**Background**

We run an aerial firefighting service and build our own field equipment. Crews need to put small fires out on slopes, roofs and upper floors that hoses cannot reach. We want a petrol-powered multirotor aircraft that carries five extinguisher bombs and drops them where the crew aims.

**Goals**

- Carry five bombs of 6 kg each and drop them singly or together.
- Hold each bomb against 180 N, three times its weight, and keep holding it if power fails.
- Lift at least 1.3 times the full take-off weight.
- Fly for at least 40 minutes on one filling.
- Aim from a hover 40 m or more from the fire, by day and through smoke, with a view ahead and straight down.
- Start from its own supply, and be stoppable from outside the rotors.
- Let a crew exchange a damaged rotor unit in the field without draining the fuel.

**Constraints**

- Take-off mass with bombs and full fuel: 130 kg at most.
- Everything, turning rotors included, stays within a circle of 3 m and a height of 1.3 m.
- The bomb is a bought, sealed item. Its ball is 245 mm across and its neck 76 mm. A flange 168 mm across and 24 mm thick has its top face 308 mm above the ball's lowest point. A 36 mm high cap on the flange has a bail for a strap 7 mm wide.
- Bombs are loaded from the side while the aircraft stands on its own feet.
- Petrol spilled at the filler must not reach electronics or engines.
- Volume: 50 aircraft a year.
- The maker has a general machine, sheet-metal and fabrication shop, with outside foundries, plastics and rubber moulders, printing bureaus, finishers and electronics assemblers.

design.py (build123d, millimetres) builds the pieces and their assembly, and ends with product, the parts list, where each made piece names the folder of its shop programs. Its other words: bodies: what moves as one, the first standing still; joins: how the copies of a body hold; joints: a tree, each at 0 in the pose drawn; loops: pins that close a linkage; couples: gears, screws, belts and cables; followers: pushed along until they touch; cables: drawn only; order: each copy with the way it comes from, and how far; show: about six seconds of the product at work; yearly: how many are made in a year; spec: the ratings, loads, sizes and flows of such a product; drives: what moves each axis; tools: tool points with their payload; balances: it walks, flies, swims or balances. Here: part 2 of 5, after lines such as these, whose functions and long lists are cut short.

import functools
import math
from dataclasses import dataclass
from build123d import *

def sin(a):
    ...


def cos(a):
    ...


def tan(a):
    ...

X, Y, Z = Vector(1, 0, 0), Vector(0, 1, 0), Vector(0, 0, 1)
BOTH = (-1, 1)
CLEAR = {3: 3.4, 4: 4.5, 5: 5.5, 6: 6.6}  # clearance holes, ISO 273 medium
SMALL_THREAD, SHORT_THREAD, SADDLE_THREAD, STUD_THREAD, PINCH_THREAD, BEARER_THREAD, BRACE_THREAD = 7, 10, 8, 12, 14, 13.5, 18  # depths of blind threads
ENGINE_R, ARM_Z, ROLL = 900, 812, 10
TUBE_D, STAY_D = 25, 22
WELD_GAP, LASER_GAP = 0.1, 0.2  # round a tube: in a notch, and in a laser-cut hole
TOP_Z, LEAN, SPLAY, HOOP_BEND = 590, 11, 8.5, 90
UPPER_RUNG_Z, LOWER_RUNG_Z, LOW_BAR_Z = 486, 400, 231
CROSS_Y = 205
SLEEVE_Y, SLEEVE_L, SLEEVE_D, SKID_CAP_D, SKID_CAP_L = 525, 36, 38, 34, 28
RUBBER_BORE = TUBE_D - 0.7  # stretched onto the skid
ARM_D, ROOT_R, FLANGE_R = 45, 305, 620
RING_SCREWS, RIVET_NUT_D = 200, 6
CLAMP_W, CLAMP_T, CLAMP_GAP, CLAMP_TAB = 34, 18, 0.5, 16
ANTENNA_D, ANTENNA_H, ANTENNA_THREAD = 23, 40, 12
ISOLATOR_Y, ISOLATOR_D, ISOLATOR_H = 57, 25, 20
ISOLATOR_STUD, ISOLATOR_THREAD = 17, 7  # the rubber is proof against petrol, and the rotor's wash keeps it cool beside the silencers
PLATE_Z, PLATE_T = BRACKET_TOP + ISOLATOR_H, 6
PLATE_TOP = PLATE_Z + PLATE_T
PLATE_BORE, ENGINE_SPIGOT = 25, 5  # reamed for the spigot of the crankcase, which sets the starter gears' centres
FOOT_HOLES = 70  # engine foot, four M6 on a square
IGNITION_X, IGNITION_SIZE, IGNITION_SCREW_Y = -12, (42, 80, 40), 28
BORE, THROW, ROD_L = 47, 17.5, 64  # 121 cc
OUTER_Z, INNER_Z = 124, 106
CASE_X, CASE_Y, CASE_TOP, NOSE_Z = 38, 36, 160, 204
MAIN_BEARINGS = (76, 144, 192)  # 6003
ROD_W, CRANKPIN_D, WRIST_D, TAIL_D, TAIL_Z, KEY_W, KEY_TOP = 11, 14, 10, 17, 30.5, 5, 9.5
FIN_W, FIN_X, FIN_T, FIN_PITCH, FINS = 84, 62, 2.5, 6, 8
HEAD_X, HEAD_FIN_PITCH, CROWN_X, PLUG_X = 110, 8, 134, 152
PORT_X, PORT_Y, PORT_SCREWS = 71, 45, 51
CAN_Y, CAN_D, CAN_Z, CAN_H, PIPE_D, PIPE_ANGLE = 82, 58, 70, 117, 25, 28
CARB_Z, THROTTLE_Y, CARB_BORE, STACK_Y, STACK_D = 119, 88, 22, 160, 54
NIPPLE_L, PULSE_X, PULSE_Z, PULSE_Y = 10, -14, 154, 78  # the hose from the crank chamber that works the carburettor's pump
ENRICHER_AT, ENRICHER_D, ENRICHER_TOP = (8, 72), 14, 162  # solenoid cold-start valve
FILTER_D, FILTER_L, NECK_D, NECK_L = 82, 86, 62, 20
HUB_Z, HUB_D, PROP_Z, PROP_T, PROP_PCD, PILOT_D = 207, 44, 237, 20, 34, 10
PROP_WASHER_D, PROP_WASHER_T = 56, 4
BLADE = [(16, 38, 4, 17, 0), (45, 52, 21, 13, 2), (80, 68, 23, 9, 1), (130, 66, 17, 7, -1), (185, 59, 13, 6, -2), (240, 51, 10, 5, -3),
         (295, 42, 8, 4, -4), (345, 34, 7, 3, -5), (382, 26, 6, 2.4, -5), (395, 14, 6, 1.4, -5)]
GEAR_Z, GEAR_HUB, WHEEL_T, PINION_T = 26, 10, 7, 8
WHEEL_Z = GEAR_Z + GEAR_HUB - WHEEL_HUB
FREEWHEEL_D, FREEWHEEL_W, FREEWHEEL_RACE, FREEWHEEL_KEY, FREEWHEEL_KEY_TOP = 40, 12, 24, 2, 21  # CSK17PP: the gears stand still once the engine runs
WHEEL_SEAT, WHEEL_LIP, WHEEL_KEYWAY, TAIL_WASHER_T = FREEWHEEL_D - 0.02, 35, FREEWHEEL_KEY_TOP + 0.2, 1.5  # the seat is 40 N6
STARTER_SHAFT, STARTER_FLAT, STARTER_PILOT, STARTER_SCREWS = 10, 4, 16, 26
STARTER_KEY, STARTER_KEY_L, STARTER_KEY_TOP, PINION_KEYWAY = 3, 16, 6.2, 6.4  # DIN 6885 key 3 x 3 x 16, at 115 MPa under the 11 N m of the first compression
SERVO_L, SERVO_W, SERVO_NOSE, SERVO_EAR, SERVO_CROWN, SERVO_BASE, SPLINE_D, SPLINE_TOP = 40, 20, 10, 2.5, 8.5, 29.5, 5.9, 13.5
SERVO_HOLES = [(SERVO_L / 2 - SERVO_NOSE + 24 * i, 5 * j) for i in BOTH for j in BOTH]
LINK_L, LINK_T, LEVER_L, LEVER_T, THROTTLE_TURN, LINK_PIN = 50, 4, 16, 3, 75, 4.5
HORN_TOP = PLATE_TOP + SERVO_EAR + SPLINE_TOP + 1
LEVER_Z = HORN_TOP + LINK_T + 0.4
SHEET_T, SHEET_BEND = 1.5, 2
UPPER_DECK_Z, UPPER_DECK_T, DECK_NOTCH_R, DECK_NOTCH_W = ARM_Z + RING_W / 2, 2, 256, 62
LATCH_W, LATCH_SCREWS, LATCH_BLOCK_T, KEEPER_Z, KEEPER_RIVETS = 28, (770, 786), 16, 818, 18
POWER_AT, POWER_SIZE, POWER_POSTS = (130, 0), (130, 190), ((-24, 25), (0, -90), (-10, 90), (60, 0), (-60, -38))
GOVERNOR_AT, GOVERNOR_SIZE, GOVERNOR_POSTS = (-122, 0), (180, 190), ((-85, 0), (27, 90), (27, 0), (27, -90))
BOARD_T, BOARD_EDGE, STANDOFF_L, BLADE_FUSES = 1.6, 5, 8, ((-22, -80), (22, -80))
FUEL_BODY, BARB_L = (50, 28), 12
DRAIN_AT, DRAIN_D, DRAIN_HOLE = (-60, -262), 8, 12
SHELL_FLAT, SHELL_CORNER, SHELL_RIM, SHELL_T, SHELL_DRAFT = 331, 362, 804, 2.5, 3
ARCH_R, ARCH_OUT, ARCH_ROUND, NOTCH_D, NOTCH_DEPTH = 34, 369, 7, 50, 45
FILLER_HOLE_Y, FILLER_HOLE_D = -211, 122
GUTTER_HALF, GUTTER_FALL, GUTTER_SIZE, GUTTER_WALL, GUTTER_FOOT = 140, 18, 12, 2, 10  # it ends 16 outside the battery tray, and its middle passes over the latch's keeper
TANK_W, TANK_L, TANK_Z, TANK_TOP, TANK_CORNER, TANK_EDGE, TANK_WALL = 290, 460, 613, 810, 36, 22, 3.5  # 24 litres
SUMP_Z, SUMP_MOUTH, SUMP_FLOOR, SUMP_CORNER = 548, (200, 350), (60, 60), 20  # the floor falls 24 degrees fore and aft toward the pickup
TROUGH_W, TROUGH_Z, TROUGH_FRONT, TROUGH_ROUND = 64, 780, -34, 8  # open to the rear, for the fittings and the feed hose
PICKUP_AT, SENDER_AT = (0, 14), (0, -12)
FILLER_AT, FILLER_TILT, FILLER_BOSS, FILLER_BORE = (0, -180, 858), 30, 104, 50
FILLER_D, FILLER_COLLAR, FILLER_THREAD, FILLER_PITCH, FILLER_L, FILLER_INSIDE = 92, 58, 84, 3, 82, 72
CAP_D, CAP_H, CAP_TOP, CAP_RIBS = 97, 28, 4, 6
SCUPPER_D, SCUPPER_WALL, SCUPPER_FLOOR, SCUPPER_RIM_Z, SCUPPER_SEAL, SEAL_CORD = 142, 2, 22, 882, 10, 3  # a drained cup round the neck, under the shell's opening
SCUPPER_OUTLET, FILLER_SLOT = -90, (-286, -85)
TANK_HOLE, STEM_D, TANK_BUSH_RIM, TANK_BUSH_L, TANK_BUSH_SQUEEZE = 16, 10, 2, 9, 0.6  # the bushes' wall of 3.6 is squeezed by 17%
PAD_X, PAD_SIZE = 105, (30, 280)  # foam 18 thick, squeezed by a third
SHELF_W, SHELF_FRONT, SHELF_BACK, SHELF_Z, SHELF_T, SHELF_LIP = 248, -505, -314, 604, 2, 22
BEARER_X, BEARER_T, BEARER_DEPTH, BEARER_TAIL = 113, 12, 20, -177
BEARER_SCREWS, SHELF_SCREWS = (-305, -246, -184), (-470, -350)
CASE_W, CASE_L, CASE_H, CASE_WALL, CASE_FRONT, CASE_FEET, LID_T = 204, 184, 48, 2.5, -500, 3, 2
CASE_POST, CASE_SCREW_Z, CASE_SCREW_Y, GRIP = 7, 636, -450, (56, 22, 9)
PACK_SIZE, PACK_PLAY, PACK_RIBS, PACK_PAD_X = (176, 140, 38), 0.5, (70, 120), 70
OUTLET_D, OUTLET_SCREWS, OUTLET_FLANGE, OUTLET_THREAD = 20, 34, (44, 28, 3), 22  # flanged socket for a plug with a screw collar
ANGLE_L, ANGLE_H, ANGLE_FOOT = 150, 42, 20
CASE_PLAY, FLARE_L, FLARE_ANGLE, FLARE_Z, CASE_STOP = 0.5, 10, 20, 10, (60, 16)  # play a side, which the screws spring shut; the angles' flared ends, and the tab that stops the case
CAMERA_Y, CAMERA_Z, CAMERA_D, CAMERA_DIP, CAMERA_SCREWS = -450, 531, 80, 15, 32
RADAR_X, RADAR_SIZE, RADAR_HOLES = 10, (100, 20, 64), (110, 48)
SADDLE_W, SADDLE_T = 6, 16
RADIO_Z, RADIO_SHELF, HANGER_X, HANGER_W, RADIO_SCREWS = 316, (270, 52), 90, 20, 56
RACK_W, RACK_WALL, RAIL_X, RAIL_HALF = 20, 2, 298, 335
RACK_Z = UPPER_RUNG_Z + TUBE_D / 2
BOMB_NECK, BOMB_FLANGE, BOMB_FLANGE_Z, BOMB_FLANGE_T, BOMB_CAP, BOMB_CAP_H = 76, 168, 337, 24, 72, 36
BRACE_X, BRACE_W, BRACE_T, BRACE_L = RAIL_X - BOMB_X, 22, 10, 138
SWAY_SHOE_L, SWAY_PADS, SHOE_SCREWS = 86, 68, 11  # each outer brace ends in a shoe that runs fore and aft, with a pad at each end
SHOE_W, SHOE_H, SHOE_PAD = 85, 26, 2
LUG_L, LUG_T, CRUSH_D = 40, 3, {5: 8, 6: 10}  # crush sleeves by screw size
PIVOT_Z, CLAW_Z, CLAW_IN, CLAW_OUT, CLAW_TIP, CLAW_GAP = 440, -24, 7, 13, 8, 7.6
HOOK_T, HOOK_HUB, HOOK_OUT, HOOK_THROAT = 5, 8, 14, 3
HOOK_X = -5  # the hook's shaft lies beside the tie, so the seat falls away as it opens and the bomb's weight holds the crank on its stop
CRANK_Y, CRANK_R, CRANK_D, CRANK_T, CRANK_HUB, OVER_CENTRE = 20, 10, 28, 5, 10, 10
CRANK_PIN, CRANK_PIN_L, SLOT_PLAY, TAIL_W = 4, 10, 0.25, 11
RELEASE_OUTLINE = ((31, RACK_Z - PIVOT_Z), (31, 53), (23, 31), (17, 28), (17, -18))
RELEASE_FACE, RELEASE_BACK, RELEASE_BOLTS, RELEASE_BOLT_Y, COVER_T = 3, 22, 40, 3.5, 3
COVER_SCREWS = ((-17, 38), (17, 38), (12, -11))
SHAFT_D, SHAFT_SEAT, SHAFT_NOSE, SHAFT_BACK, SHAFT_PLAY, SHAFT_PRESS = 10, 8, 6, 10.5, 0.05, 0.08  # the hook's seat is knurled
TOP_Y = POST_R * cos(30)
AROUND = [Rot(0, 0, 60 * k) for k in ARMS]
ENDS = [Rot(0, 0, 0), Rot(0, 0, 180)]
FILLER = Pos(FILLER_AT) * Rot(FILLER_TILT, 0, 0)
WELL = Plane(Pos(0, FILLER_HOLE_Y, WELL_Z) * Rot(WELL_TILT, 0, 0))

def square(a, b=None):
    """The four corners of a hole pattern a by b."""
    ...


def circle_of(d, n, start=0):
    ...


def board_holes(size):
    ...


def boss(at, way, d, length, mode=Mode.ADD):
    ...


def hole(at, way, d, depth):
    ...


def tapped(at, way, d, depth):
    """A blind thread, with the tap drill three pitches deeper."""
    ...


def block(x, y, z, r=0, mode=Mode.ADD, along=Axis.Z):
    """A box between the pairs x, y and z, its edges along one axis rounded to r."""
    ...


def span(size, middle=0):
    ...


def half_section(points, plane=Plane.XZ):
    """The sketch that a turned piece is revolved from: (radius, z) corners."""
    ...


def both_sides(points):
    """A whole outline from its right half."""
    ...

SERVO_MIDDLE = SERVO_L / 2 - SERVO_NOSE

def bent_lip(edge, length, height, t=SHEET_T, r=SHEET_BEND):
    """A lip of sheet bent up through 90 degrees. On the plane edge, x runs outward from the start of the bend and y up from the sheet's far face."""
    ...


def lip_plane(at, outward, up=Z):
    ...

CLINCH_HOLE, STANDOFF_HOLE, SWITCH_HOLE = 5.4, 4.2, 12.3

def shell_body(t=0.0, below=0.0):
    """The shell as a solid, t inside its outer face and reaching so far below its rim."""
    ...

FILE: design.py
KEEPER = Pos(0, -SHELL_FLAT + (KEEPER_Z - SHELL_RIM) * tan(SHELL_DRAFT), KEEPER_Z) * Rot(90 - SHELL_DRAFT, 0, 0)
KEEPER_HOLES = [((p := end * KEEPER * Pos(s * KEEPER_RIVETS / 2, 0, 1)).position, -p.z_axis.direction, 3.1, 6) for end in ENDS for s in BOTH]
NOTCH_HOLES = [((turn * Pos(ARCH_OUT + 1, 0, z)).position, -turn.x_axis.direction, NOTCH_D, NOTCH_DEPTH) for turn in AROUND for z in (SHELL_RIM, ARM_Z)]  # each keeps its width down to the rim


def make_shell():
    with BuildPart() as shell:
        add(shell_body())
        add(shell_body(SHELL_T, 2), mode=Mode.SUBTRACT)
        hole((0, FILLER_HOLE_Y, SHELL_RIM + 45), Z, FILLER_HOLE_D, 100)
        for at, way, d, depth in NOTCH_HOLES + KEEPER_HOLES:
            hole(at, way, d, depth)
    return shell.part


GUTTER_SPOUTS = [Vector(s * (GUTTER_HALF - 5), GUTTER_FOOT - GUTTER_FALL + 1.6, GUTTER_SIZE / 2) for s in BOTH]


def make_gutter():
    """It lies in the front keeper's frame: X across the shell, Y up its wall, Z outward. The floor falls from the middle to a spout at each end."""
    with BuildPart() as gutter:
        for t, over, mode in ((0, 0, Mode.ADD), (GUTTER_WALL, 1, Mode.SUBTRACT)):
            half, low, high = GUTTER_HALF - t, GUTTER_FOOT + t, GUTTER_FOOT + GUTTER_SIZE + over
            fall = half * GUTTER_FALL / GUTTER_HALF
            with BuildSketch(Plane.XY.offset(t)):
                Polygon((0, low), (half, low - fall), (half, high - fall), (0, high), (-half, high - fall), (-half, low - fall), align=None)
            extrude(amount=GUTTER_SIZE - 2 * t, dir=Z, mode=mode)
        for at in GUTTER_SPOUTS:
            boss(at, -Y, DRAIN_D, BARB_L + 1)
            hole(at + Y * 3, -Y, 5, BARB_L + 4)
    return gutter.part


FILLER_WAY = FILLER.z_axis.direction


def sump(t):
    """The funnel under the tank's floor, t inside its outer face."""
    depth = TANK_Z - SUMP_Z
    spreads = [(mouth - floor) / 2 / depth for mouth, floor in zip(SUMP_MOUTH, SUMP_FLOOR)]
    with BuildPart() as funnel:
        for rise in (t, depth + t):
            with BuildSketch(Plane.XY.offset(SUMP_Z + rise)):
                RectangleRounded(*(floor + 2 * (rise * k - t * math.hypot(1, k)) for floor, k in zip(SUMP_FLOOR, spreads)), SUMP_CORNER - t)
        loft(ruled=True)
        fillet(funnel.faces().sort_by(Axis.Z)[0].edges(), TROUGH_ROUND - t)
    return funnel.part


def tank_body(t=0.0):
    with BuildPart() as body:
        block(span(TANK_W - 2 * t), span(TANK_L - 2 * t), (TANK_Z + t, TANK_TOP - t), TANK_CORNER - t)
        fillet(body.edges().filter_by(Plane.XY), TANK_EDGE - t)
        with BuildPart():  # the filler's boss stands upright under its sloping face, so that the mould's top lifts off it
            with BuildSketch(Plane((*FILLER_AT[:2], TANK_TOP - TANK_EDGE))):
                Ellipse(FILLER_BOSS / 2 - t, FILLER_BOSS / 2 * cos(FILLER_TILT) - t)
            extrude(amount=2 * FILLER_BOSS)
            split(bisect_by=Plane(FILLER).offset(-t), keep=Keep.BOTTOM)
            fillet(faces().filter_by(GeomType.PLANE).sort_by(Axis.Z)[-1].edges(), 6 - t)
        barrel = body.faces().filter_by(GeomType.EXTRUSION)[0]
        fillet([edge for edge in barrel.edges() if edge.bounding_box().max.Z < TANK_TOP + 0.1], 6 + t)
        add(sump(t))
        fillet(body.faces().filter_by(Plane.XY).filter_by(lambda f: abs(f.center().Z - TANK_Z - t) < 0.01)[0].inner_wires()[0].edges(), TROUGH_ROUND + t)
        with BuildPart(mode=Mode.SUBTRACT) as trough:
            block(span(TROUGH_W + 2 * t), (TROUGH_FRONT - t, TANK_L), (TROUGH_Z - t, TANK_TOP + 1), SUMP_CORNER + t)
            fillet(trough.faces().sort_by(Axis.Z)[0].edges(), TROUGH_ROUND + t)
        top = body.faces().filter_by(Plane.XY).filter_by(lambda f: abs(f.center().Z - TANK_TOP + t) < 0.01)[0]
        fillet(top.edges().sort_by_distance((0, TROUGH_FRONT, TANK_TOP))[0], 6 - t)
    return body.part


def make_tank():
    with BuildPart() as tank:
        add(tank_body())
        add(tank_body(TANK_WALL), mode=Mode.SUBTRACT)
        hole(FILLER.position, -FILLER_WAY, FILLER_BORE, 10)
        for at in (PICKUP_AT, SENDER_AT):
            hole((*at, TROUGH_Z), -Z, TANK_HOLE, 10)
    return tank.part


FILLER_BEADS, BEAD_D, BEAD_DEPTH = (36, 44, 52), 12, 0.6
SPIGOT_D, SPIGOT_L, SPIGOT_BORE, NECK_FLOOR = FILLER_BORE - 0.2, 3, 42, 5  # centres the neck for spin welding


def make_filler_neck():
    r, t = FILLER_D / 2, FILLER_THREAD / 2
    with BuildPart() as neck:
        revolve(half_section([(SPIGOT_BORE / 2, -SPIGOT_L), (SPIGOT_D / 2, -SPIGOT_L), (SPIGOT_D / 2, 0), (r, 0), (r, FILLER_COLLAR), (t - 2.5, FILLER_COLLAR), (t - 2.5, FILLER_COLLAR + 6),
                              (t, FILLER_COLLAR + 6), (t, FILLER_L - 2), (t - 2, FILLER_L), (FILLER_INSIDE / 2, FILLER_L), (FILLER_INSIDE / 2, NECK_FLOOR), (SPIGOT_BORE / 2, NECK_FLOOR)]), Axis.Z)
        with Locations(*[(0, 0, z) for z in FILLER_BEADS]):
            Torus(r + BEAD_D / 2 - BEAD_DEPTH, BEAD_D / 2, mode=Mode.SUBTRACT)
    return neck.part


SCUPPER_BORE, SEAL_GROOVE = FILLER_D + 0.6, (FILLER_D + 1.55 * SEAL_CORD, 4.2)
SCUPPER_SPOUT = FILLER * Pos(0, SCUPPER_OUTLET, SCUPPER_FLOOR)


def make_scupper():
    with BuildPart() as scupper:
        for d, floor, mode in ((SCUPPER_D, SCUPPER_FLOOR - SCUPPER_WALL, Mode.ADD), (SCUPPER_D - 2 * SCUPPER_WALL, SCUPPER_FLOOR, Mode.SUBTRACT)):
            with BuildPart(mode=mode):
                boss((0, FILLER_HOLE_Y, TANK_TOP), Z, d, SCUPPER_D)
                split(bisect_by=Plane(FILLER).offset(floor))
        split(bisect_by=Plane((0, FILLER_HOLE_Y, SCUPPER_RIM_Z), z_dir=-WELL.z_dir))
        boss(FILLER.position, FILLER_WAY, FILLER_BOSS - 2, SCUPPER_FLOOR)
        hole(FILLER.position, FILLER_WAY, SCUPPER_BORE, SCUPPER_FLOOR)
        hole(FILLER.position + FILLER_WAY * (SCUPPER_SEAL - SEAL_GROOVE[1] / 2), FILLER_WAY, *SEAL_GROOVE)
        boss(SCUPPER_SPOUT.position, -FILLER_WAY, DRAIN_D, SCUPPER_WALL + BARB_L)
        hole(SCUPPER_SPOUT.position, -FILLER_WAY, 5, SCUPPER_WALL + BARB_L)
    return scupper.part


BEARER_TOP = SHELF_Z - SHELF_T - TOP_Z
BEARER_SEATS = ((-TOP_Y, TUBE_D), (-CROSS_Y, STAY_D))


def make_tray_bearer():
    """X runs fore and aft, Y is up from the frame tubes' axes."""
    nose, knee = SHELF_FRONT + 7, SHELF_BACK
    with BuildPart() as bearer:
        with BuildSketch(Plane.XY.offset(-BEARER_T / 2)):
            Polygon((nose, BEARER_TOP), (nose, BEARER_TOP - BEARER_DEPTH + 2), (knee - 20, BEARER_TOP - BEARER_DEPTH + 2), (knee + 8, -BEARER_DEPTH), (BEARER_TAIL, -BEARER_DEPTH),
                    (BEARER_TAIL, -CLAMP_GAP), (knee, -CLAMP_GAP), (knee - 8, BEARER_TOP), align=None)
            for x, d in BEARER_SEATS:
                with Locations((x, 0)):
                    Circle(d / 2, mode=Mode.SUBTRACT)
        extrude(amount=BEARER_T, dir=Z)
        for x in BEARER_SCREWS:
            tapped((x, -CLAMP_GAP, 0), -Y, 5, BEARER_THREAD)
        for x in SHELF_SCREWS:
            tapped((x, BEARER_TOP, 0), -Y, 4, SHORT_THREAD)
    return bearer.part


BEARER_CAP_H, CAP_WAIST, CAP_TAIL = 18, (-236, 16), (-190, 8)  # it steps down under the tank, 12 clear over the last screw


def make_bearer_cap():
    with BuildPart() as cap:
        block((BEARER_SCREWS[0] - 6, BEARER_TAIL), (CLAMP_GAP, BEARER_CAP_H), span(BEARER_T), 2)
        with BuildSketch():
            Polygon((CAP_WAIST[0], BEARER_CAP_H), (CAP_WAIST[0] + 4, CAP_WAIST[1]), (CAP_TAIL[0] - 6, CAP_WAIST[1]), (CAP_TAIL[0], CAP_TAIL[1] + 3), CAP_TAIL,
                    (BEARER_TAIL, CAP_TAIL[1]), (BEARER_TAIL, BEARER_CAP_H), align=None)
        extrude(amount=BEARER_T, both=True, mode=Mode.SUBTRACT)
        for x, d in BEARER_SEATS:
            hole((x, 0, -BEARER_T), Z, d, 2 * BEARER_T)
        for x in BEARER_SCREWS:
            hole((x, 0, 0), Y, CLEAR[5], BEARER_CAP_H)
    return cap.part


SHELF_BEND = SHELF_T + SHEET_BEND
STOP_BEND = CASE_FRONT + CASE_L - SHEET_BEND
SHELF_HOLES = [*(((s * BEARER_X, y), CLEAR[4]) for s in BOTH for y in SHELF_SCREWS), *(((x, CAMERA_Y + y), CLEAR[3]) for x, y in square(CAMERA_SCREWS))]


def make_battery_tray():
    """Its top is at z = 0; three lips are bent down, and the case's stop is bent up."""
    half, front = SHELF_W / 2 - SHELF_BEND, SHELF_FRONT + SHELF_BEND
    with BuildPart() as tray:
        block((-half, half), (front, SHELF_BACK), (-SHELF_T, 0))
        block(span(CASE_STOP[0] + 2 * SHELF_T), (STOP_BEND, SHELF_BACK), (-SHELF_T, 0), mode=Mode.SUBTRACT)
        for s in BOTH:
            block(span(SHELF_T, s * (CASE_STOP[0] + SHELF_T) / 2), (STOP_BEND - SHELF_T, STOP_BEND), (-SHELF_T, 0), mode=Mode.SUBTRACT)
        bent_lip(lip_plane((0, STOP_BEND, -SHELF_T), Y), *CASE_STOP, SHELF_T)
        bent_lip(lip_plane((0, front, 0), -Y, -Z), 2 * half - 2, SHELF_LIP, SHELF_T)
        for s in BOTH:
            bent_lip(lip_plane((s * half, (front + 1 + SHELF_BACK) / 2, 0), X * s, -Z), SHELF_BACK - front - 1, SHELF_LIP, SHELF_T)
        for at, d in SHELF_HOLES:
            hole((*at, 0), -Z, d, SHELF_T)
    return tray.part


ANGLE_X, ANGLE_Y = CASE_W / 2 + CASE_PLAY, sum(SHELF_SCREWS) / 2
ANGLE_SCREWS = [s * (ANGLE_Y - CASE_SCREW_Y) for s in BOTH]


def make_battery_angle():
    """The upright's back is at x = 0, the foot runs toward +X."""
    with BuildPart() as angle:
        block((SHELF_BEND, ANGLE_FOOT), span(ANGLE_L), (0, SHELF_T))
        bent_lip(lip_plane((SHELF_BEND, 0, 0), -X), ANGLE_L, ANGLE_H, SHELF_T)
        for s in BOTH:
            with BuildSketch(Plane.XZ.offset(-s * ANGLE_L / 2)):
                with Locations((0, FLARE_Z)):
                    Rectangle(SHELF_T, ANGLE_H - FLARE_Z, align=(Align.MIN, Align.MIN))
            revolve(axis=Axis((SHELF_BEND, s * ANGLE_L / 2, 0), Z * -s), revolution_arc=FLARE_ANGLE)
            extrude(angle.faces().filter_by(GeomType.PLANE).sort_by(Axis((0, 0, 0), Y * s))[-1], FLARE_L)
        for y in SHELF_SCREWS:
            hole((BEARER_X - ANGLE_X, y - ANGLE_Y, 0), Z, CLEAR[4], SHELF_T)
        for y in ANGLE_SCREWS:
            hole((0, y, CASE_SCREW_Z - SHELF_Z), X, CLEAR[5], SHELF_T)
    return angle.part


CASE_Y0 = CASE_FRONT + CASE_L / 2
CASE_POSTS = square(CASE_W - 2 * CASE_POST, CASE_L - 2 * CASE_POST)
CASE_BOSS_Z = CASE_SCREW_Z - SHELF_Z - CASE_FEET
CASE_OUTLET = (60, CASE_L / 2, 26)


def make_battery_case():
    front = -CASE_L / 2
    with BuildPart() as case:
        block(span(CASE_W), span(CASE_L), (0, CASE_H), 3)
        block(span(CASE_W - 2 * CASE_WALL), span(CASE_L - 2 * CASE_WALL), (CASE_WALL, CASE_H), 1, Mode.SUBTRACT)
        for s in BOTH:
            block(span(10, s * 80), span(CASE_L - 20), (-CASE_FEET, 0), 4)  # runners
            for y in ANGLE_SCREWS:
                at = (s * CASE_W / 2, ANGLE_Y + y - CASE_Y0, CASE_BOSS_Z)
                boss(at, X * -s, 13, 12)
                hole(at, X * -s, 6, 10)
        for x, y in CASE_POSTS:
            boss((x, y, 0), Z, 11, CASE_H)
            hole((x, y, CASE_H), -Z, 2.3, 12)
        for grow, depth, mode in ((2 * CASE_WALL, GRIP[2] + CASE_WALL, Mode.ADD), (0, GRIP[2], Mode.SUBTRACT)):
            for y, shrink in ((front, 0), (front + depth, 8)):
                with BuildSketch(Plane.XZ.offset(-y)):
                    with Locations((0, CASE_H - 16)):
                        SlotOverall(GRIP[0] + grow - shrink, GRIP[1] + grow - shrink)
            loft(mode=mode)
        for x, y in square(*PACK_RIBS):  # ribs round the pack
            block(span(3, x), sorted(math.copysign(v / 2, y) for v in (PACK_SIZE[1] + 2 * PACK_PLAY, CASE_L - CASE_WALL)), (CASE_WALL, PACK_SIZE[2]))
            block(sorted(math.copysign(v / 2, x) for v in (PACK_SIZE[0] + 2 * PACK_PLAY, CASE_W - CASE_WALL)), span(3, y), (CASE_WALL, PACK_SIZE[2]))
        x, y, z = CASE_OUTLET
        for s in BOTH:
            boss((x + s * OUTLET_SCREWS / 2, y, z), -Y, 7, 10)
            hole((x + s * OUTLET_SCREWS / 2, y, z), -Y, 2.3, 8)
        hole(CASE_OUTLET, -Y, OUTLET_D + 0.6, 12)
    return case.part


def make_battery_lid():
    with BuildPart() as lid:
        block(span(CASE_W), span(CASE_L), (0, LID_T), 3)
        for x, y in CASE_POSTS:
            hole((x, y, 0), Z, 3.2, LID_T)
    return lid.part


def make_radar_saddle():
    """The frame's low bar runs along Z; the radar lies against -X."""
    with BuildPart() as saddle:
        block((-STAY_D / 2, SADDLE_T), span(RADAR_HOLES[1] + 12), span(SADDLE_W), 2)
        hole((0, 0, -SADDLE_W), Z, STAY_D + 2 * LASER_GAP, 2 * SADDLE_W)
        block((-STAY_D, 0), span(STAY_D + 2 * LASER_GAP), span(SADDLE_W), mode=Mode.SUBTRACT)
        for s in BOTH:
            tapped((-STAY_D / 2, s * RADAR_HOLES[1] / 2, 0), X, 3, SADDLE_THREAD)
    return saddle.part


HANGER_H = LOWER_RUNG_Z - RADIO_Z + 4


def make_radio_shelf():
    """The hangers' backs are at y = 0, the shelf runs toward -Y."""
    with BuildPart() as shelf:
        block(span(RADIO_SHELF[0]), (-RADIO_SHELF[1], -SHELF_BEND), (0, SHELF_T))
        for s in BOTH:
            bent_lip(lip_plane((s * HANGER_X, -SHELF_BEND, 0), Y), HANGER_W, HANGER_H, SHELF_T)
            hole((s * RADIO_SCREWS / 2, -RADIO_SHELF[1] / 2, 0), Z, CLEAR[3], SHELF_T)
    return shelf.part


def make_rack_lug():
    with BuildPart() as lug:
        block((RACK_W / 2 - LUG_L, RACK_W / 2), span(RACK_W + 6), (0, LUG_T), 2)
        hole((0, 0, 0), Z, CLEAR[6], LUG_T)
    return lug.part


def make_sway_brace():
    with BuildPart() as brace:
        block(span(BRACE_W), span(BRACE_T), (-BRACE_L, 0))
        tapped((0, 0, 0), -Z, 6, BRACE_THREAD)
        for s in BOTH:
            tapped((s * SHOE_SCREWS / 2, 0, -BRACE_L), Z, 4, STUD_THREAD)
    return brace.part


def make_sway_shoe():
    with BuildPart() as shoe:
        block(span(BRACE_W), span(SWAY_SHOE_L), span(BRACE_T))
        for s in BOTH:
            hole((s * SHOE_SCREWS / 2, 0, -BRACE_T / 2), Z, CLEAR[4], BRACE_T)
            hole((0, s * SWAY_PADS / 2, -BRACE_T / 2), Z, 6, BRACE_T)
    return shoe.part


SHOE_Z = BOMB_FLANGE_Z + SHOE_PAD - RACK_Z


def make_centre_brace():
    with BuildPart() as brace:
        with BuildSketch(Plane.XY.offset(-BRACE_T / 2)) as face:
            Polygon(*both_sides([(SHOE_W / 2, SHOE_Z), (SHOE_W / 2, SHOE_Z + SHOE_H), (RACK_W / 2, SHOE_Z + SHOE_H), (RACK_W / 2, 0)]), align=None)
            fillet(face.vertices().filter_by(lambda v: abs(v.X) < RACK_W and v.Y < -1), 5)
        extrude(amount=BRACE_T, dir=Z)
        tapped((0, 0, 0), -Y, 6, BRACE_THREAD)
    return brace.part


def release_face(z):
    with BuildSketch(Plane.XY.offset(z)) as face:
        Polygon(*both_sides(RELEASE_OUTLINE[::-1]), align=None)
        fillet(face.vertices().filter_by(lambda v: abs(v.Y - RELEASE_OUTLINE[3][1]) < 0.01), 4.5)
    return face.sketch


def claw(z):
    """A ring on each side of the hook, parted for the tie: it keeps the tie in its place, and strips it off the opening hook."""
    with BuildSketch(Plane.XY.offset(z)) as cheek:
        add(release_face(0))
        with Locations((0, CLAW_Z)):
            Circle(CLAW_OUT)
            Rectangle(2 * CLAW_OUT, CLAW_OUT, align=(Align.CENTER, Align.MIN))
        fillet(cheek.vertices().filter_by(lambda v: abs(abs(v.X) - CLAW_OUT) < 0.01 and v.Y > CLAW_Z + 1), POCKET_R)
        with BuildSketch(mode=Mode.SUBTRACT):
            with Locations((0, CLAW_Z - 1)):
                Circle(CLAW_IN - 0.5)
                Rectangle(CLAW_GAP, CLAW_OUT, align=(Align.CENTER, Align.MAX))
        fillet(cheek.vertices().filter_by(lambda v: abs(abs(v.X) - CLAW_GAP / 2) < 0.01), 0.8)
    return cheek.sketch


# The servo's crank drives the hook by a pin in its slotted tail. Shut, the crank stands past its dead centre, with the pin at the slot's end
HOOK_AT, CRANK_AT = Vector(HOOK_X, 0), Vector(0, CRANK_Y)
CENTRES = CRANK_AT - HOOK_AT
HALF_SWING = math.degrees(math.asin(CRANK_R / CENTRES.length))
CRANK_SHUT = X.get_angle(CENTRES) + HALF_SWING + 90 - OVER_CENTRE
CRANK_TURN = round(180 - 2 * HALF_SWING + OVER_CENTRE)
PIN_AT = CRANK_AT + Vector(cos(CRANK_SHUT), sin(CRANK_SHUT)) * CRANK_R
SLOT_WAY = (PIN_AT - HOOK_AT).normalized()
CRANK_FACE, POCKET_R = -RELEASE_FACE - 0.2, 2.1
CRANK_FLOOR = CRANK_FACE - CRANK_T - 0.2
HOOK_ROOM = ((-40, -40), (7, -40), (7, -3), (14.5, 5), (14.5, 26), (-40, 26))
RELEASE_SERVO_HOLES = [(x, CRANK_Y - y) for y, x in SERVO_HOLES]


def hook_room():
    with BuildSketch(Plane.XY.offset(-RELEASE_FACE)) as room:
        Polygon(*HOOK_ROOM, align=None)
        fillet(room.vertices(), POCKET_R)
    return room.sketch


def make_release_body():
    """Z lies along the shafts, with the cover toward +Z; Y is up through the tie."""
    with BuildPart() as body:
        extrude(release_face(-RELEASE_BACK), RELEASE_BACK + RELEASE_FACE, dir=Z)
        extrude(claw(-RELEASE_FACE - COVER_T), COVER_T, dir=Z)
        extrude(hook_room(), 2 * RELEASE_FACE, dir=Z, mode=Mode.SUBTRACT)
        block(span(SERVO_W + 0.6), span(SERVO_L + 0.6, CRANK_Y - SERVO_MIDDLE), (-RELEASE_BACK, SERVO_CROWN + 0.5 - RELEASE_BACK), POCKET_R, Mode.SUBTRACT)
        hole(HOOK_AT, -Z, SHAFT_D, RELEASE_BACK)
        hole(CRANK_AT + Z * CRANK_FLOOR, Z, CRANK_D, RELEASE_BACK)
        hole(CRANK_AT, -Z, CRANK_HUB + 1, RELEASE_BACK)
        for x, y in RELEASE_SERVO_HOLES:
            tapped((x, y, -RELEASE_BACK), Z, 3, SMALL_THREAD)
        for x, y in COVER_SCREWS:
            tapped((x, y, RELEASE_FACE), -Z, 3, SMALL_THREAD)
        for s in BOTH:
            tapped((s * RELEASE_BOLTS / 2, RELEASE_OUTLINE[0][1], -RELEASE_BOLT_Y), -Y, 5, STUD_THREAD)
    return body.part


def make_release_cover():
    with BuildPart() as cover:
        extrude(claw(0), COVER_T, dir=Z)
        hole(HOOK_AT, Z, SHAFT_NOSE, COVER_T)
        for x, y in COVER_SCREWS:
            hole((x, y, 0), Z, CLEAR[3], COVER_T)
    return cover.part


SEAT_Y = CLAW_Z - CLAW_IN


def make_release_hook():
    slot_ends = [HOOK_AT + SLOT_WAY * (CENTRES.length - CRANK_R - 0.5), PIN_AT - SLOT_WAY * (SLOT_PLAY / 2)]
    with BuildPart() as hook:
        with BuildSketch(Plane.XY.offset(-HOOK_T / 2)):
            with Locations((0, CLAW_Z)):
                Circle(HOOK_OUT)
            Polygon((-HOOK_OUT, CLAW_Z), (HOOK_X, CLAW_Z), (HOOK_X, 0), (HOOK_X - HOOK_HUB, 0), align=None)
            with Locations((-CLAW_IN, SEAT_Y)):
                RectangleRounded(30, 30, HOOK_THROAT, align=(Align.MIN, Align.MIN), mode=Mode.SUBTRACT)
            with Locations((CLAW_TIP, CLAW_Z)):
                Rectangle(30, 30, align=(Align.MIN, Align.CENTER), mode=Mode.SUBTRACT)
            Polygon((-CLAW_IN, CLAW_Z + CLAW_IN), (HOOK_X + HOOK_HUB / 2, 0), (-CLAW_IN, 0), align=None)
            with Locations(HOOK_AT):
                Circle(HOOK_HUB)
            SlotCenterPoint((HOOK_AT + PIN_AT) / 2, PIN_AT, TAIL_W)
            SlotCenterPoint((slot_ends[0] + slot_ends[1]) / 2, slot_ends[1], CRANK_PIN + SLOT_PLAY, mode=Mode.SUBTRACT)
            with Locations(HOOK_AT):
                Circle(SHAFT_SEAT / 2, mode=Mode.SUBTRACT)
        extrude(amount=HOOK_T, dir=Z)
    return hook.part


SHAFT_STEPS = ((SHAFT_D - SHAFT_PLAY, -SHAFT_BACK), (SHAFT_SEAT + SHAFT_PRESS, -HOOK_T / 2), (SHAFT_NOSE - SHAFT_PLAY, HOOK_T / 2))
SHAFT_TIP = RELEASE_FACE + COVER_T + 0.8


def make_hook_shaft():
    with BuildPart() as shaft:
        for (d, z), end in zip(SHAFT_STEPS, (SHAFT_STEPS[1][1], SHAFT_STEPS[2][1], SHAFT_TIP)):
            boss((0, 0, z), Z, d, end - z)
            chamfer(shaft.faces().sort_by(Axis.Z)[-1].edges(), 0.3)
    return shaft.part


SPLINE_TEETH, SPLINE_ROOT, SPLINE_PLAY, SPLINE_DEPTH = 25, 5.4, 0.1, 4
CRANK_BACK = SPLINE_TOP - SPLINE_DEPTH - RELEASE_BACK
CRANK_SCREW_Z, CRANK_SCREW_SEAT = CRANK_FACE - 2.3, 6.5


def serration(play=0.0, start=0):
    """Corners of the standard servo's 25-tooth spline."""
    tips, roots = circle_of(SPLINE_D + play, SPLINE_TEETH, start), circle_of(SPLINE_ROOT + play, SPLINE_TEETH, start + 180 / SPLINE_TEETH)
    return [corner for pair in zip(tips, roots) for corner in pair]


def make_release_crank():
    with BuildPart() as crank:  # its rim runs in the body, so that the servo's bearings carry no load
        boss((0, 0, CRANK_FACE), -Z, CRANK_D - 2 * SHAFT_PLAY, CRANK_T)
        chamfer(crank.faces().sort_by(Axis.Z)[0].edges(), 0.3)
        boss((0, 0, CRANK_FACE), -Z, CRANK_HUB, CRANK_FACE - CRANK_BACK)
        with BuildSketch(Plane.XY.offset(CRANK_BACK)):
            Polygon(*serration(SPLINE_PLAY, -90), align=None)
        extrude(amount=SPLINE_DEPTH, mode=Mode.SUBTRACT)
        hole((0, 0, CRANK_BACK), Z, CLEAR[3], RELEASE_BACK)
        hole((0, 0, CRANK_SCREW_Z), Z, CRANK_SCREW_SEAT, CRANK_T)
        hole(PIN_AT - CRANK_AT, -Z, CRANK_PIN, RELEASE_BACK)
    return crank.part


def bare_board(size, posts, pegs=()):
    with BuildPart() as board:
        block(span(size[0]), span(size[1]), (0, BOARD_T))
        for places, d in (([*board_holes(size), *posts], 3.2), (pegs, 2.4)):
            for x, y in places:
                hole((x, y, 0), Z, d, BOARD_T)
    return board.part


def make_power_board():
    return bare_board(POWER_SIZE, POWER_POSTS, BLADE_FUSES)


def make_governor_board():
    return bare_board(GOVERNOR_SIZE, GOVERNOR_POSTS)


# Standard parts
HEADS = {"ISO4762": {3: (5.5, 3), 4: (7, 4), 5: (8.5, 5), 6: (10, 6)}, "ISO7380": {3: (5.7, 1.65), 4: (7.6, 2.2), 5: (9.5, 2.75), 6: (10.5, 3.3)}}


def hex_socket(z, across_flats, depth):
    with BuildSketch(Plane.XY.offset(z)) as socket:
        RegularPolygon(across_flats / 2, 6, major_radius=False)
    extrude(socket.sketch, -depth, mode=Mode.SUBTRACT)


@functools.cache
def make_screw(name):
    """A socket screw by its standard's name, such as ISO4762 M5x16."""
    standard, size = name.split(" M")
    d, length = map(int, size.split("x"))
    with BuildPart() as screw:
        boss((0, 0, 0), -Z, d, length)
        if standard == "ISO4026":
            hex_socket(0, d / 2, 0.4 * d)
        else:
            across_head, high = HEADS[standard][d]
            rim, crown = (0.9 * high, 0.45 * across_head) if standard == "ISO4762" else (0.35 * high, 0.26 * across_head)
            revolve(half_section([(0, 0), (across_head / 2, 0), (across_head / 2, rim), (crown, high), (0, high)]), Axis.Z)
            hex_socket(high, 0.8 * d if standard == "ISO4762" else 0.6 * d, 0.55 * high)
    return screw.part


LOCK_NUTS = {5: (8, 4.7, 6.2), 6: (10, 5.2, 7)}  # ISO 7040: across flats, hexagon and whole height


def make_lock_nut(d):
    flats, steel, high = LOCK_NUTS[d]
    with BuildPart() as nut:
        with BuildSketch():
            RegularPolygon(flats / 2, 6, major_radius=False)
        extrude(amount=steel)
        boss((0, 0, 0), Z, flats - 0.6, high)
        hole((0, 0, 0), Z, d, high)
    return nut.part


def turned(points):
    with BuildPart() as piece:
        revolve(half_section(points), Axis.Z)
    return piece.part


def ring(inside, outside, z0, z1):
    return turned([(inside / 2, z0), (outside / 2, z0), (outside / 2, z1), (inside / 2, z1)])


def make_dowel(d, length):
    return turned([(0, 0), (0.4 * d, 0), (d / 2, 0.1 * d), (d / 2, length - 0.1 * d), (0.4 * d, length), (0, length)])


def make_clinch_nut():
    return turned([(2, -0.9), (CLINCH_HOLE / 2, -0.9), (CLINCH_HOLE / 2, 0), (3.95, 0), (3.95, 2), (2, 2)])


RIVET_NUT_THREAD = (4.5, 10.5)


def make_rivet_nut():
    start, end = RIVET_NUT_THREAD  # without its flush head and the bulge that setting raises behind the wall
    return turned([(2.35, 0), (RIVET_NUT_D / 2, 0), (RIVET_NUT_D / 2, -end), (2, -end), (2, -start), (2.35, -start)])


def make_standoff():
    return ring(3, STANDOFF_HOLE, 0, STANDOFF_L)


def make_insert():
    return ring(5, 6, -8, 0)


RIVET_GRIP = 4
KEEPER_T = RIVET_GRIP - SHELL_T


def make_rivet():
    return turned([(0, 1.8), (1.6, 1.3), (2.6, 0), (1.5, 0), (1.5, -RIVET_GRIP), (2.6, -RIVET_GRIP), (1.6, -RIVET_GRIP - 1.3), (0, -RIVET_GRIP - 1.8)])


def make_tapping_screw(length):
    return turned([(0, 2.4), (1.8, 2.4), (2.75, 1.3), (2.75, 0), (1.45, 0), (1.45, 2.3 - length), (0.3, -length), (0, -length)])

# The engine, in the module's frame
def make_crankcase(hand):
    with BuildPart() as case:
        block(span(FOOT_HOLES + 16), span(FOOT_HOLES + 16), (PLATE_TOP, PLATE_TOP + 6), 8)
        for x, y in square(FOOT_HOLES):
            boss((x, y, PLATE_TOP), Z, 15, 16)
        boss((0, 0, PLATE_TOP), Z, 62, 24)
        boss((0, 0, PLATE_TOP), -Z, PLATE_BORE - 0.04, ENGINE_SPIGOT)
        chamfer(case.faces().sort_by(Axis.Z)[0].edges(), 0.5)
        block(span(2 * CASE_X), span(2 * CASE_Y), (PLATE_TOP + 19, CASE_TOP), 5)
        revolve(half_section([(0, CASE_TOP), (29, CASE_TOP), (24, CASE_TOP + 14), (21, NOSE_Z - 16), (23, NOSE_Z - 16), (23, NOSE_Z), (0, NOSE_Z)]), Axis.Z)
        for turn in range(45, 360, 90):  # webs of the nose
            with BuildSketch(Plane.XZ.rotated((0, 0, turn))):
                Polygon((0, CASE_TOP), (38, CASE_TOP), (22, NOSE_Z - 17), (0, NOSE_Z - 17), align=None)
            extrude(amount=2, both=True)
        with Locations(Rot(0, 0, 180 + 45 * hand) * Pos(27, 0, NOSE_Z + 1)):
            Box(9, 16, 22)  # Hall sensor
        hole((0, 0, NOSE_Z), Z, HUB_D + 2, 20)
        hole((0, 0, MAIN_BEARINGS[0] + 11), Z, 63, MAIN_BEARINGS[1] - MAIN_BEARINGS[0] - 12)  # crank chamber
        hole((0, 0, MAIN_BEARINGS[0]), Z, 30, MAIN_BEARINGS[2] - MAIN_BEARINGS[0])
        for z in MAIN_BEARINGS:
            hole((0, 0, z), Z, 35, 10)
        hole((0, 0, PLATE_Z), Z, 17.2, NOSE_Z - PLATE_Z)  # lip seals at both ends
        for s, z in ((1, OUTER_Z), (-1, INNER_Z)):
            hole((s * 22, 0, z), X * s, BORE + 1, 20)
        hole((0, 0, CARB_Z), Y * hand, CARB_BORE + 6, CASE_Y)
        boss((hand * PULSE_X, hand * CASE_Y, PULSE_Z), Y * hand, 5, NIPPLE_L)  # pulse nipple, drilled through to the crank chamber
        hole((hand * PULSE_X, hand * 22, PULSE_Z), Y * hand, 2.5, CASE_Y)
        hole((hand * PULSE_X, hand * 24, PULSE_Z + 2), -Z, 3, 20)
        for x, y in square(FOOT_HOLES):
            tapped((x, y, PLATE_TOP), Z, 6, 12)
    return case.part


def make_cylinder():
    """Its bore is on +X from the crank's axis, its exhaust port toward -Y."""
    with BuildPart() as cylinder:
        block((CASE_X, CASE_X + 6), span(62), span(62), 8, along=Axis.X)
        boss((CASE_X, 0, 0), X, 57, HEAD_X - CASE_X)
        block((CASE_X, FIN_X), span(28), span(66), 6, along=Axis.X)  # transfer passages
        for i in range(FINS):
            block((FIN_X + i * FIN_PITCH, FIN_X + i * FIN_PITCH + FIN_T), span(FIN_W), span(FIN_W), 13, along=Axis.X)
        block((HEAD_X, HEAD_X + 7), span(FIN_W), span(FIN_W), 13, along=Axis.X)
        for i in range(-4, 5):
            half, crown = (35, CROWN_X) if abs(i) < 3 else (19, CROWN_X - 3 * (abs(i) - 2))
            block((HEAD_X, crown), span(3, i * HEAD_FIN_PITCH), span(2 * half), 6, along=Axis.Y)
        hole((HEAD_X + 12, 0, 0), X, 25, 20)
        boss((HEAD_X, 0, 0), X, 21, 12)
        block(span(22, PORT_X), (-PORT_Y, -20), span(PORT_SCREWS + 13), 5, along=Axis.Y)
        hole((CASE_X, 0, 0), X, BORE, THROW + ROD_L + 23 - CASE_X)
        hole((CASE_X, 0, 0), X, 24, HEAD_X + 1 - CASE_X)  # combustion chamber
        hole((HEAD_X, 0, 0), X, 10, 12)  # M10 x 1 plug
        block(span(14, PORT_X), (-PORT_Y, 0), span(30), 4, Mode.SUBTRACT, Axis.Y)
        for y, z in square(56):
            hole((HEAD_X, y, z), X, 8, 30)
        for s in BOTH:
            tapped((PORT_X, -PORT_Y, s * PORT_SCREWS / 2), Y, 5, 11)
    return cylinder.part


BOOT_X, BOOT_END = PLUG_X - 7, 48


def make_spark_plug():
    with BuildPart() as plug:  # with its shielded cap
        boss((HEAD_X + 1, 0, 0), X, 10, 11)
        boss((HEAD_X + 12, 0, 0), X, 17, 13)
        boss((HEAD_X + 12, 0, 0), X, 14, PLUG_X - HEAD_X - 12)
        boss((BOOT_X, 0, 0), -Z, 12, 13)
    return plug.part


def make_plug_boot():
    return turned([(0, -13), (7, -13), (7, -26), (6, -28), (6.8, -34), (5.5, -BOOT_END), (0, -BOOT_END)])


def make_crankshaft():
    low, high = INNER_Z - ROD_W / 2 - 0.3, OUTER_Z + ROD_W / 2 + 0.3
    with BuildPart() as crank:
        boss((0, 0, TAIL_Z), Z, TAIL_D - 0.02, WHEEL_Z + FREEWHEEL_W - TAIL_Z)
        boss((0, 0, WHEEL_Z + FREEWHEEL_W), Z, 22, 5)
        block((0, KEY_TOP), span(KEY_W - 0.02), (TAIL_Z + 1, WHEEL_Z + FREEWHEEL_W - 1))
        boss((0, 0, WHEEL_Z + FREEWHEEL_W), Z, 16.96, low - WHEEL_Z - FREEWHEEL_W)
        tapped((0, 0, TAIL_Z), Z, 6, STUD_THREAD)
        boss((0, 0, high), Z, 16.96, HUB_Z - high)
        for z0, z1 in ((low - 10, low), (INNER_Z + ROD_W / 2 + 0.3, OUTER_Z - ROD_W / 2 - 0.3), (high, high + 10)):
            boss((0, 0, z0), Z, 54, z1 - z0)
        for z0, z1 in ((MAIN_BEARINGS[0] + 10.05, low), (high, MAIN_BEARINGS[1] - 0.05)):
            boss((0, 0, z0), Z, 22, z1 - z0)
        for s, z in ((1, OUTER_Z), (-1, INNER_Z)):
            boss((0, s * THROW, z - ROD_W / 2 - 1), Z, CRANKPIN_D - 0.04, ROD_W + 2)
        revolve(half_section([(0, HUB_Z), (HUB_D / 2, HUB_Z), (HUB_D / 2, PROP_Z - 8), (26, PROP_Z - 4), (26, PROP_Z), (0, PROP_Z)]), Axis.Z)
        boss((0, 0, PROP_Z), Z, PILOT_D - 0.05, 38)
        for x, y in circle_of(PROP_PCD, 6):
            tapped((x, y, PROP_Z), -Z, 5, 14)
    return crank.part


def make_main_bearing():
    return turned([(8.5, 0), (11.4, 0), (11.4, 0.8), (14.8, 0.8), (14.8, 0), (17.5, 0), (17.5, 10), (14.8, 10), (14.8, 9.2), (11.4, 9.2), (11.4, 10), (8.5, 10)])


def make_connecting_rod():
    with BuildPart() as rod:
        block((0, ROD_L), span(11), span(6))
        for x, outside, inside in ((0, 24, CRANKPIN_D), (ROD_L, 17, WRIST_D)):
            boss((x, 0, -ROD_W / 2), Z, outside, ROD_W)
            hole((x, 0, -ROD_W / 2), Z, inside, ROD_W)
    return rod.part


def make_piston():
    with BuildPart() as piston:  # with its pin
        boss((-14, 0, 0), X, BORE - 0.08, 36)
        hole((-14, 0, 0), X, BORE - 6, 30)
        for s in BOTH:
            boss((0, 0, s * (ROD_W / 2 + 0.5)), Z * s, 17, 15.5)
        boss((0, 0, -10), Z, WRIST_D - 0.04, 20)
    return piston.part


def make_carburettor():
    with BuildPart() as carb:  # with its reed block and intake stack
        block(span(50), (CASE_Y, CASE_Y + 8), span(58, CARB_Z), 6, along=Axis.Y)
        block(span(40), (CASE_Y, THROTTLE_Y - 24), span(44, CARB_Z), 8, along=Axis.Y)
        block(span(34), (THROTTLE_Y - 24, THROTTLE_Y + 24), span(40, CARB_Z), 4, along=Axis.Y)
        block(span(44), (THROTTLE_Y - 14, THROTTLE_Y + 20), span(32, CARB_Z), 4, along=Axis.X)  # pump and metering covers
        boss((0, THROTTLE_Y, LEVER_Z + LEVER_T + 0.2), Z, 12, 24)
        for s in BOTH:
            boss((s * 8, THROTTLE_Y + 12, CARB_Z), Z, 6, 29)  # mixture needles
        boss((0, THROTTLE_Y + 18, CARB_Z - 20), -Z, 8, 9)  # fuel inlet
        boss((0, THROTTLE_Y + 18, CARB_Z - 25), Y, 5, NIPPLE_L + 4)
        boss((PULSE_X, PULSE_Y, CARB_Z), Z, 7, PULSE_Z + 4 - CARB_Z)  # elbow on the pump's diaphragm chamber
        boss((PULSE_X, PULSE_Y, PULSE_Z), -Y, 5, NIPPLE_L)
        boss((*ENRICHER_AT, CARB_Z), Z, ENRICHER_D, ENRICHER_TOP - CARB_Z)
        with BuildPart(Plane((0, 0, CARB_Z), z_dir=Y)):
            add(turned([(0, THROTTLE_Y + 24), (17, THROTTLE_Y + 24), (17, STACK_Y - 34), (STACK_D / 2, STACK_Y - NECK_L - 2), (STACK_D / 2, STACK_Y), (0, STACK_Y)]))
            add(turned([(0, CASE_Y), (CARB_BORE / 2, CASE_Y), (CARB_BORE / 2, STACK_Y - 34), (STACK_D / 2 - 3, STACK_Y - 14), (STACK_D / 2 - 3, STACK_Y), (0, STACK_Y)]), mode=Mode.SUBTRACT)
        hole((0, THROTTLE_Y, LEVER_Z), Z, 5, CARB_Z + 16 - LEVER_Z)
    return carb.part


LEVER_ANGLE = 90 + THROTTLE_TURN / 2


def lever(z, angle):
    with BuildSketch(Plane.XY.offset(z).rotated((0, 0, angle))) as arm:
        with Locations((LEVER_L / 2, 0)):
            SlotCenterToCenter(LEVER_L, 9)
    extrude(arm.sketch, LEVER_T)


def make_throttle(hand):
    pin = Vector(cos(LEVER_ANGLE), hand * sin(LEVER_ANGLE), 0) * LEVER_L
    with BuildPart() as throttle:
        lever(LEVER_Z, hand * LEVER_ANGLE)
        boss((0, 0, LEVER_Z), Z, 4.94, CARB_Z + 15.8 - LEVER_Z)
        boss((0, -0.5, CARB_Z), Y, CARB_BORE - 0.3, 1)
        boss(pin + Z * LEVER_Z, -Z, LINK_PIN, LINK_T + 0.4)
        hole(pin + Z * HORN_TOP, Z, 3, 10)
    return throttle.part


CAN_WALL, STUB_T = 1, 5


def make_silencer(port_z):
    """Its axis is on Z, its flange toward +Y; the outlet leans toward -Y."""
    r, reach, way = CAN_D / 2, CAN_Y - PORT_Y, Vector(0, -sin(PIPE_ANGLE), -cos(PIPE_ANGLE))
    start = Vector(0, -11, CAN_Z + 1)
    with BuildPart() as can:
        boss((0, 0, CAN_Z), Z, CAN_D, CAN_H)
        for z in (CAN_Z, CAN_Z + CAN_H - 2):
            boss((0, 0, z), Z, CAN_D + 1.6, 2)  # seams of the end caps
        block(span(22), (0, reach), span(PORT_SCREWS + 13, port_z), 5, along=Axis.Y)
        boss(start - way * 7, way, PIPE_D, 56)
        hole((0, 0, CAN_Z + CAN_WALL), Z, CAN_D - 2 * CAN_WALL, CAN_H - 2 * CAN_WALL)
        hole(start - way * 7, way, PIPE_D - 2 * CAN_WALL, 56)
        block(span(14), (0, reach), span(30, port_z), 4, Mode.SUBTRACT, Axis.Y)
        for s in BOTH:
            z = port_z + s * PORT_SCREWS / 2
            boss((0, 0.8 - r, z), Y, 11.5, 2 * r)  # tubes through which the screws are reached
            hole((0, -r, z), Y, 9.5, r + reach - STUB_T)
            hole((0, 0, z), Y, CLEAR[5], reach)
    return can.part


def make_air_filter():
    with BuildPart() as foam:
        revolve(half_section([(STACK_D / 2, -NECK_L), (NECK_D / 2, -NECK_L), (NECK_D / 2, 0), (FILTER_D / 2, 0), (FILTER_D / 2, FILTER_L - 14), (22, FILTER_L), (0, FILTER_L),
                              (0, FILTER_L - 14), (STACK_D / 2 - 3, FILTER_L - 24), (STACK_D / 2 - 3, 0), (STACK_D / 2, 0)]), Axis.Z)
        fillet(foam.edges().filter_by(GeomType.CIRCLE).filter_by(lambda e: e.radius > FILTER_D / 2 - 1), 6)
        fillet(foam.faces().sort_by(Axis.Z)[-1].edges(), 25)
    return foam.part


def make_band_clamp():
    with BuildPart() as band:
        boss((0, 0, -14), Z, NECK_D + 1.6, 10)
        with Locations((NECK_D / 2 + 4, 0, -9)):
            Box(8, 18, 10)
        boss((NECK_D / 2 + 4.5, -14, -9), Y, 6.5, 26)
        hole((0, 0, -14), Z, NECK_D, 10)
    return band.part


def make_propeller(hand):
    def section(r, chord, angle, thick, drop):
        upper = [(0.5, 0), (0.42, 0.36), (0.2, 0.58), (-0.15, 0.45), (-0.5, 0.04)]
        lower = [(-0.5, 0.04), (-0.15, -0.25), (0.2, -0.42), (0.42, -0.3), (0.5, 0)]
        spot = lambda u, v: Vector(hand * (u * chord * cos(angle) - v * thick * sin(angle)), r, PROP_T / 2 - drop + u * chord * sin(angle) + v * thick * cos(angle))
        return Wire([Edge.make_spline([spot(*p) for p in side], parameters=[0, 1, 2, 3, 4]) for side in (upper, lower)])

    blade = Solid.make_loft([section(*row) for row in BLADE])
    with BuildPart() as propeller:
        with Locations(*ENDS):
            add(blade)
        hole((0, 0, PROP_T), Z, PROP_WASHER_D + 2, 10)
        hole((0, 0, 0), -Z, PROP_WASHER_D + 2, 10)
        boss((0, 0, 0), Z, PROP_WASHER_D - 1, PROP_T)
        hole((0, 0, 0), Z, PILOT_D, PROP_T)
        for x, y in circle_of(PROP_PCD, 6):
            hole((x, y, 0), Z, 5.2, PROP_T)
    return propeller.part


STARTER_TOP, DRIVER_D, DRIVER_H = 84, 50, 26


def make_starter():
    with BuildPart() as starter:  # planetary gearbox below, motor above
        revolve(half_section([(0, -3), (STARTER_PILOT / 2 - 0.03, -3), (STARTER_PILOT / 2 - 0.03, 0), (18, 0), (18, 22), (16, 23), (16, 33), (18.5, 34), (18.5, 44), (21, 45), (21, 54), (20, 54.5),
                              (20, 57), (21, 57.5), (21, STARTER_TOP - 4), (24, STARTER_TOP - 4), (24, STARTER_TOP), (0, STARTER_TOP)]), Axis.Z)
        hole((0, 0, -3), Z, STARTER_SHAFT + 0.02, 23)
        for s in BOTH:
            tapped((s * STARTER_SCREWS / 2, 0, 0), Z, 4, 8)
    return starter.part


def make_starter_driver():
    with BuildPart() as driver:
        boss((0, 0, STARTER_TOP), Z, DRIVER_D, DRIVER_H)
        fillet(driver.edges().sort_by(Axis.Z)[-1], 2)
    return driver.part


def make_starter_shaft():
    with BuildPart() as shaft:  # with its key; the flat ends in shoulders, so that the set screw keeps the pinion on
        boss((0, 0, GEAR_Z), Z, STARTER_SHAFT - 0.02, PLATE_TOP + 19.9 - GEAR_Z)
        block((0, STARTER_KEY_TOP), span(STARTER_KEY - 0.02), span(STARTER_KEY_L, GEAR_Z + (GEAR_HUB + PINION_T) / 2))
        block((-STARTER_SHAFT, -STARTER_FLAT), span(STARTER_SHAFT), span(5.4, GEAR_Z + GEAR_HUB / 2), mode=Mode.SUBTRACT)
    return shaft.part


def make_freewheel():
    """The outer ring with its sprags and key. Seen from the face with the arrow, it drives the inner ring clockwise."""
    r, w, race = FREEWHEEL_D / 2, FREEWHEEL_W / 2, FREEWHEEL_RACE / 2 + 0.02
    half = [(race + 2, 2.02), (race, 2.02), (race, w - 0.5), (r - 3, w - 0.5), (r - 3, w), (r - 0.6, w), (r, w - 0.6)]
    with BuildPart() as freewheel:
        revolve(half_section([*half, *((x, -z) for x, z in reversed(half))]), Axis.Z)
        block((FREEWHEEL_KEY_TOP - FREEWHEEL_KEY, FREEWHEEL_KEY_TOP), span(FREEWHEEL_KEY - 0.02), span(FREEWHEEL_W - 2))
        with BuildSketch(Plane.XY.offset(w)):
            Polygon((-2, r - 2.5), (2, r - 1.8), (-2, r - 1.1), align=None)
        extrude(amount=-0.2, mode=Mode.SUBTRACT)
    return freewheel.part


def make_freewheel_race():
    with BuildPart() as race:  # the inner ring with its row of balls
        Cylinder(FREEWHEEL_RACE / 2, FREEWHEEL_W)
        Cylinder(FREEWHEEL_RACE / 2 + 2, 4)
        Cylinder(TAIL_D / 2, FREEWHEEL_W, mode=Mode.SUBTRACT)
        block((0, KEY_TOP + 0.2), span(KEY_W), span(FREEWHEEL_W), mode=Mode.SUBTRACT)
    return race.part


def make_tail_washer():
    return ring(6.4, 25, 0, TAIL_WASHER_T)


# The isolator's stud ends in a head inside a steel cup, with 2 of rubber between them: if the rubber tears, the cup hangs on the head
def make_isolator():
    with BuildPart() as bobbin:  # inside the rubber the stud's head is caught in the upper steel cup, so the engine stays on if the rubber tears
        boss((0, 0, 0), Z, ISOLATOR_D, ISOLATOR_H)
        boss((0, 0, 0), -Z, 6, ISOLATOR_STUD)
        hole((0, 0, ISOLATOR_H), -Z, 6, ISOLATOR_THREAD + 1)
    return bobbin.part


def make_ignition():
    w, l, h = IGNITION_SIZE
    with BuildPart() as box:
        block(span(w), span(l), (-h, 0), 3)
        for s in BOTH:
            tapped((0, s * IGNITION_SCREW_Y, 0), -Z, 4, 8)
    return box.part


def make_servo():
    with BuildPart() as servo:
        block(span(SERVO_L, SERVO_MIDDLE), span(SERVO_W), (-SERVO_BASE, SERVO_CROWN), 2)
        block(span(54, SERVO_MIDDLE), span(SERVO_W - 2), (-SERVO_EAR, 0), 2)
        for x, y in SERVO_HOLES:
            hole((x, y, 0), -Z, CLEAR[3], SERVO_EAR)
        hole((0, 0, 0), Z, SPLINE_D + 0.06, SERVO_CROWN)
    return servo.part


SPLINE_THREAD = 9


def make_servo_spline():
    with BuildPart() as output:
        boss((0, 0, 0.05), Z, SPLINE_D, SERVO_CROWN)
        with BuildSketch(Plane.XY.offset(SERVO_CROWN)):
            Polygon(*serration(), align=None)
        extrude(amount=SPLINE_TOP - SERVO_CROWN)
        tapped((0, 0, SPLINE_TOP), -Z, 3, SPLINE_THREAD)
    return output.part


def make_servo_horn():
    top = HORN_TOP - PLATE_TOP - SERVO_EAR
    with BuildPart() as horn:
        boss((0, 0, 0.05), Z, SPLINE_D, SPLINE_TOP)
        lever(top - LEVER_T, 0)
        boss((LEVER_L, 0, top), Z, LINK_PIN, LINK_T + 0.4)
        hole((LEVER_L, 0, top - LEVER_T), Z, 3, 10)
    return horn.part


def make_pushrod():
    with BuildPart() as link:
        boss((0, 0, 0), X, 3, LINK_L)
        for x in (0, LINK_L):
            boss((x, 0, -LINK_T / 2), Z, 9, LINK_T)
            hole((x, 0, -LINK_T / 2), Z, LINK_PIN + 0.06, LINK_T)
    return link.part


# Bought fittings of the airframe
def make_skid_cap():
    with BuildPart() as cap:
        boss((0, 0, -SKID_CAP_L), Z, SKID_CAP_D, SKID_CAP_L + 14)
        fillet(cap.edges().sort_by(Axis.Z)[-1], SKID_CAP_D / 2 - 2)
        hole((0, 0, 0), -Z, RUBBER_BORE, SKID_CAP_L)
    return cap.part


def make_skid_sleeve():
    return ring(RUBBER_BORE, SLEEVE_D, -SLEEVE_L / 2, SLEEVE_L / 2)


def make_antenna():
    return turned([(0, -10), (ANTENNA_THREAD / 2, -10), (ANTENNA_THREAD / 2, 0), (ANTENNA_D / 2, 0), (ANTENNA_D / 2, ANTENNA_H - 1), (ANTENNA_D / 2 - 1, ANTENNA_H), (0, ANTENNA_H)])


def make_shell_cushion():
    with BuildPart() as strip:
        boss((-14, 0, 0), X, NOTCH_D, 14)
        hole((-14, 0, 0), X, ARM_D, 14)
        split(bisect_by=Plane.XY)
    return strip.part


def make_tank_cushion():
    with BuildPart() as cushion:
        block(span(190), span(28), (2, TANK_Z - TOP_Z))
        hole((-100, 0, 0), X, STAY_D, 200)
    return cushion.part


def pad(x, y, z, r=0):
    with BuildPart() as piece:
        block(span(x), span(y), (0, z), r)
    return piece.part


def make_tank_pad():
    return pad(*PAD_SIZE, UPPER_DECK_Z - TANK_TOP)


def make_tank_cap():
    with BuildPart() as cap:
        boss((0, 0, CAP_TOP), -Z, CAP_D, CAP_H)
        fillet(cap.edges().sort_by(Axis.Z)[-1], 2)
        with PolarLocations(CAP_D / 2, CAP_RIBS, 37):
            with Locations((0, 0, CAP_TOP - CAP_H / 2)):
                Box(9, 6, CAP_H)
        hole((0, 0, 0), -Z, FILLER_THREAD, CAP_H)
        hole((0, 0, 0), Z, 6, CAP_TOP)
    return cap.part
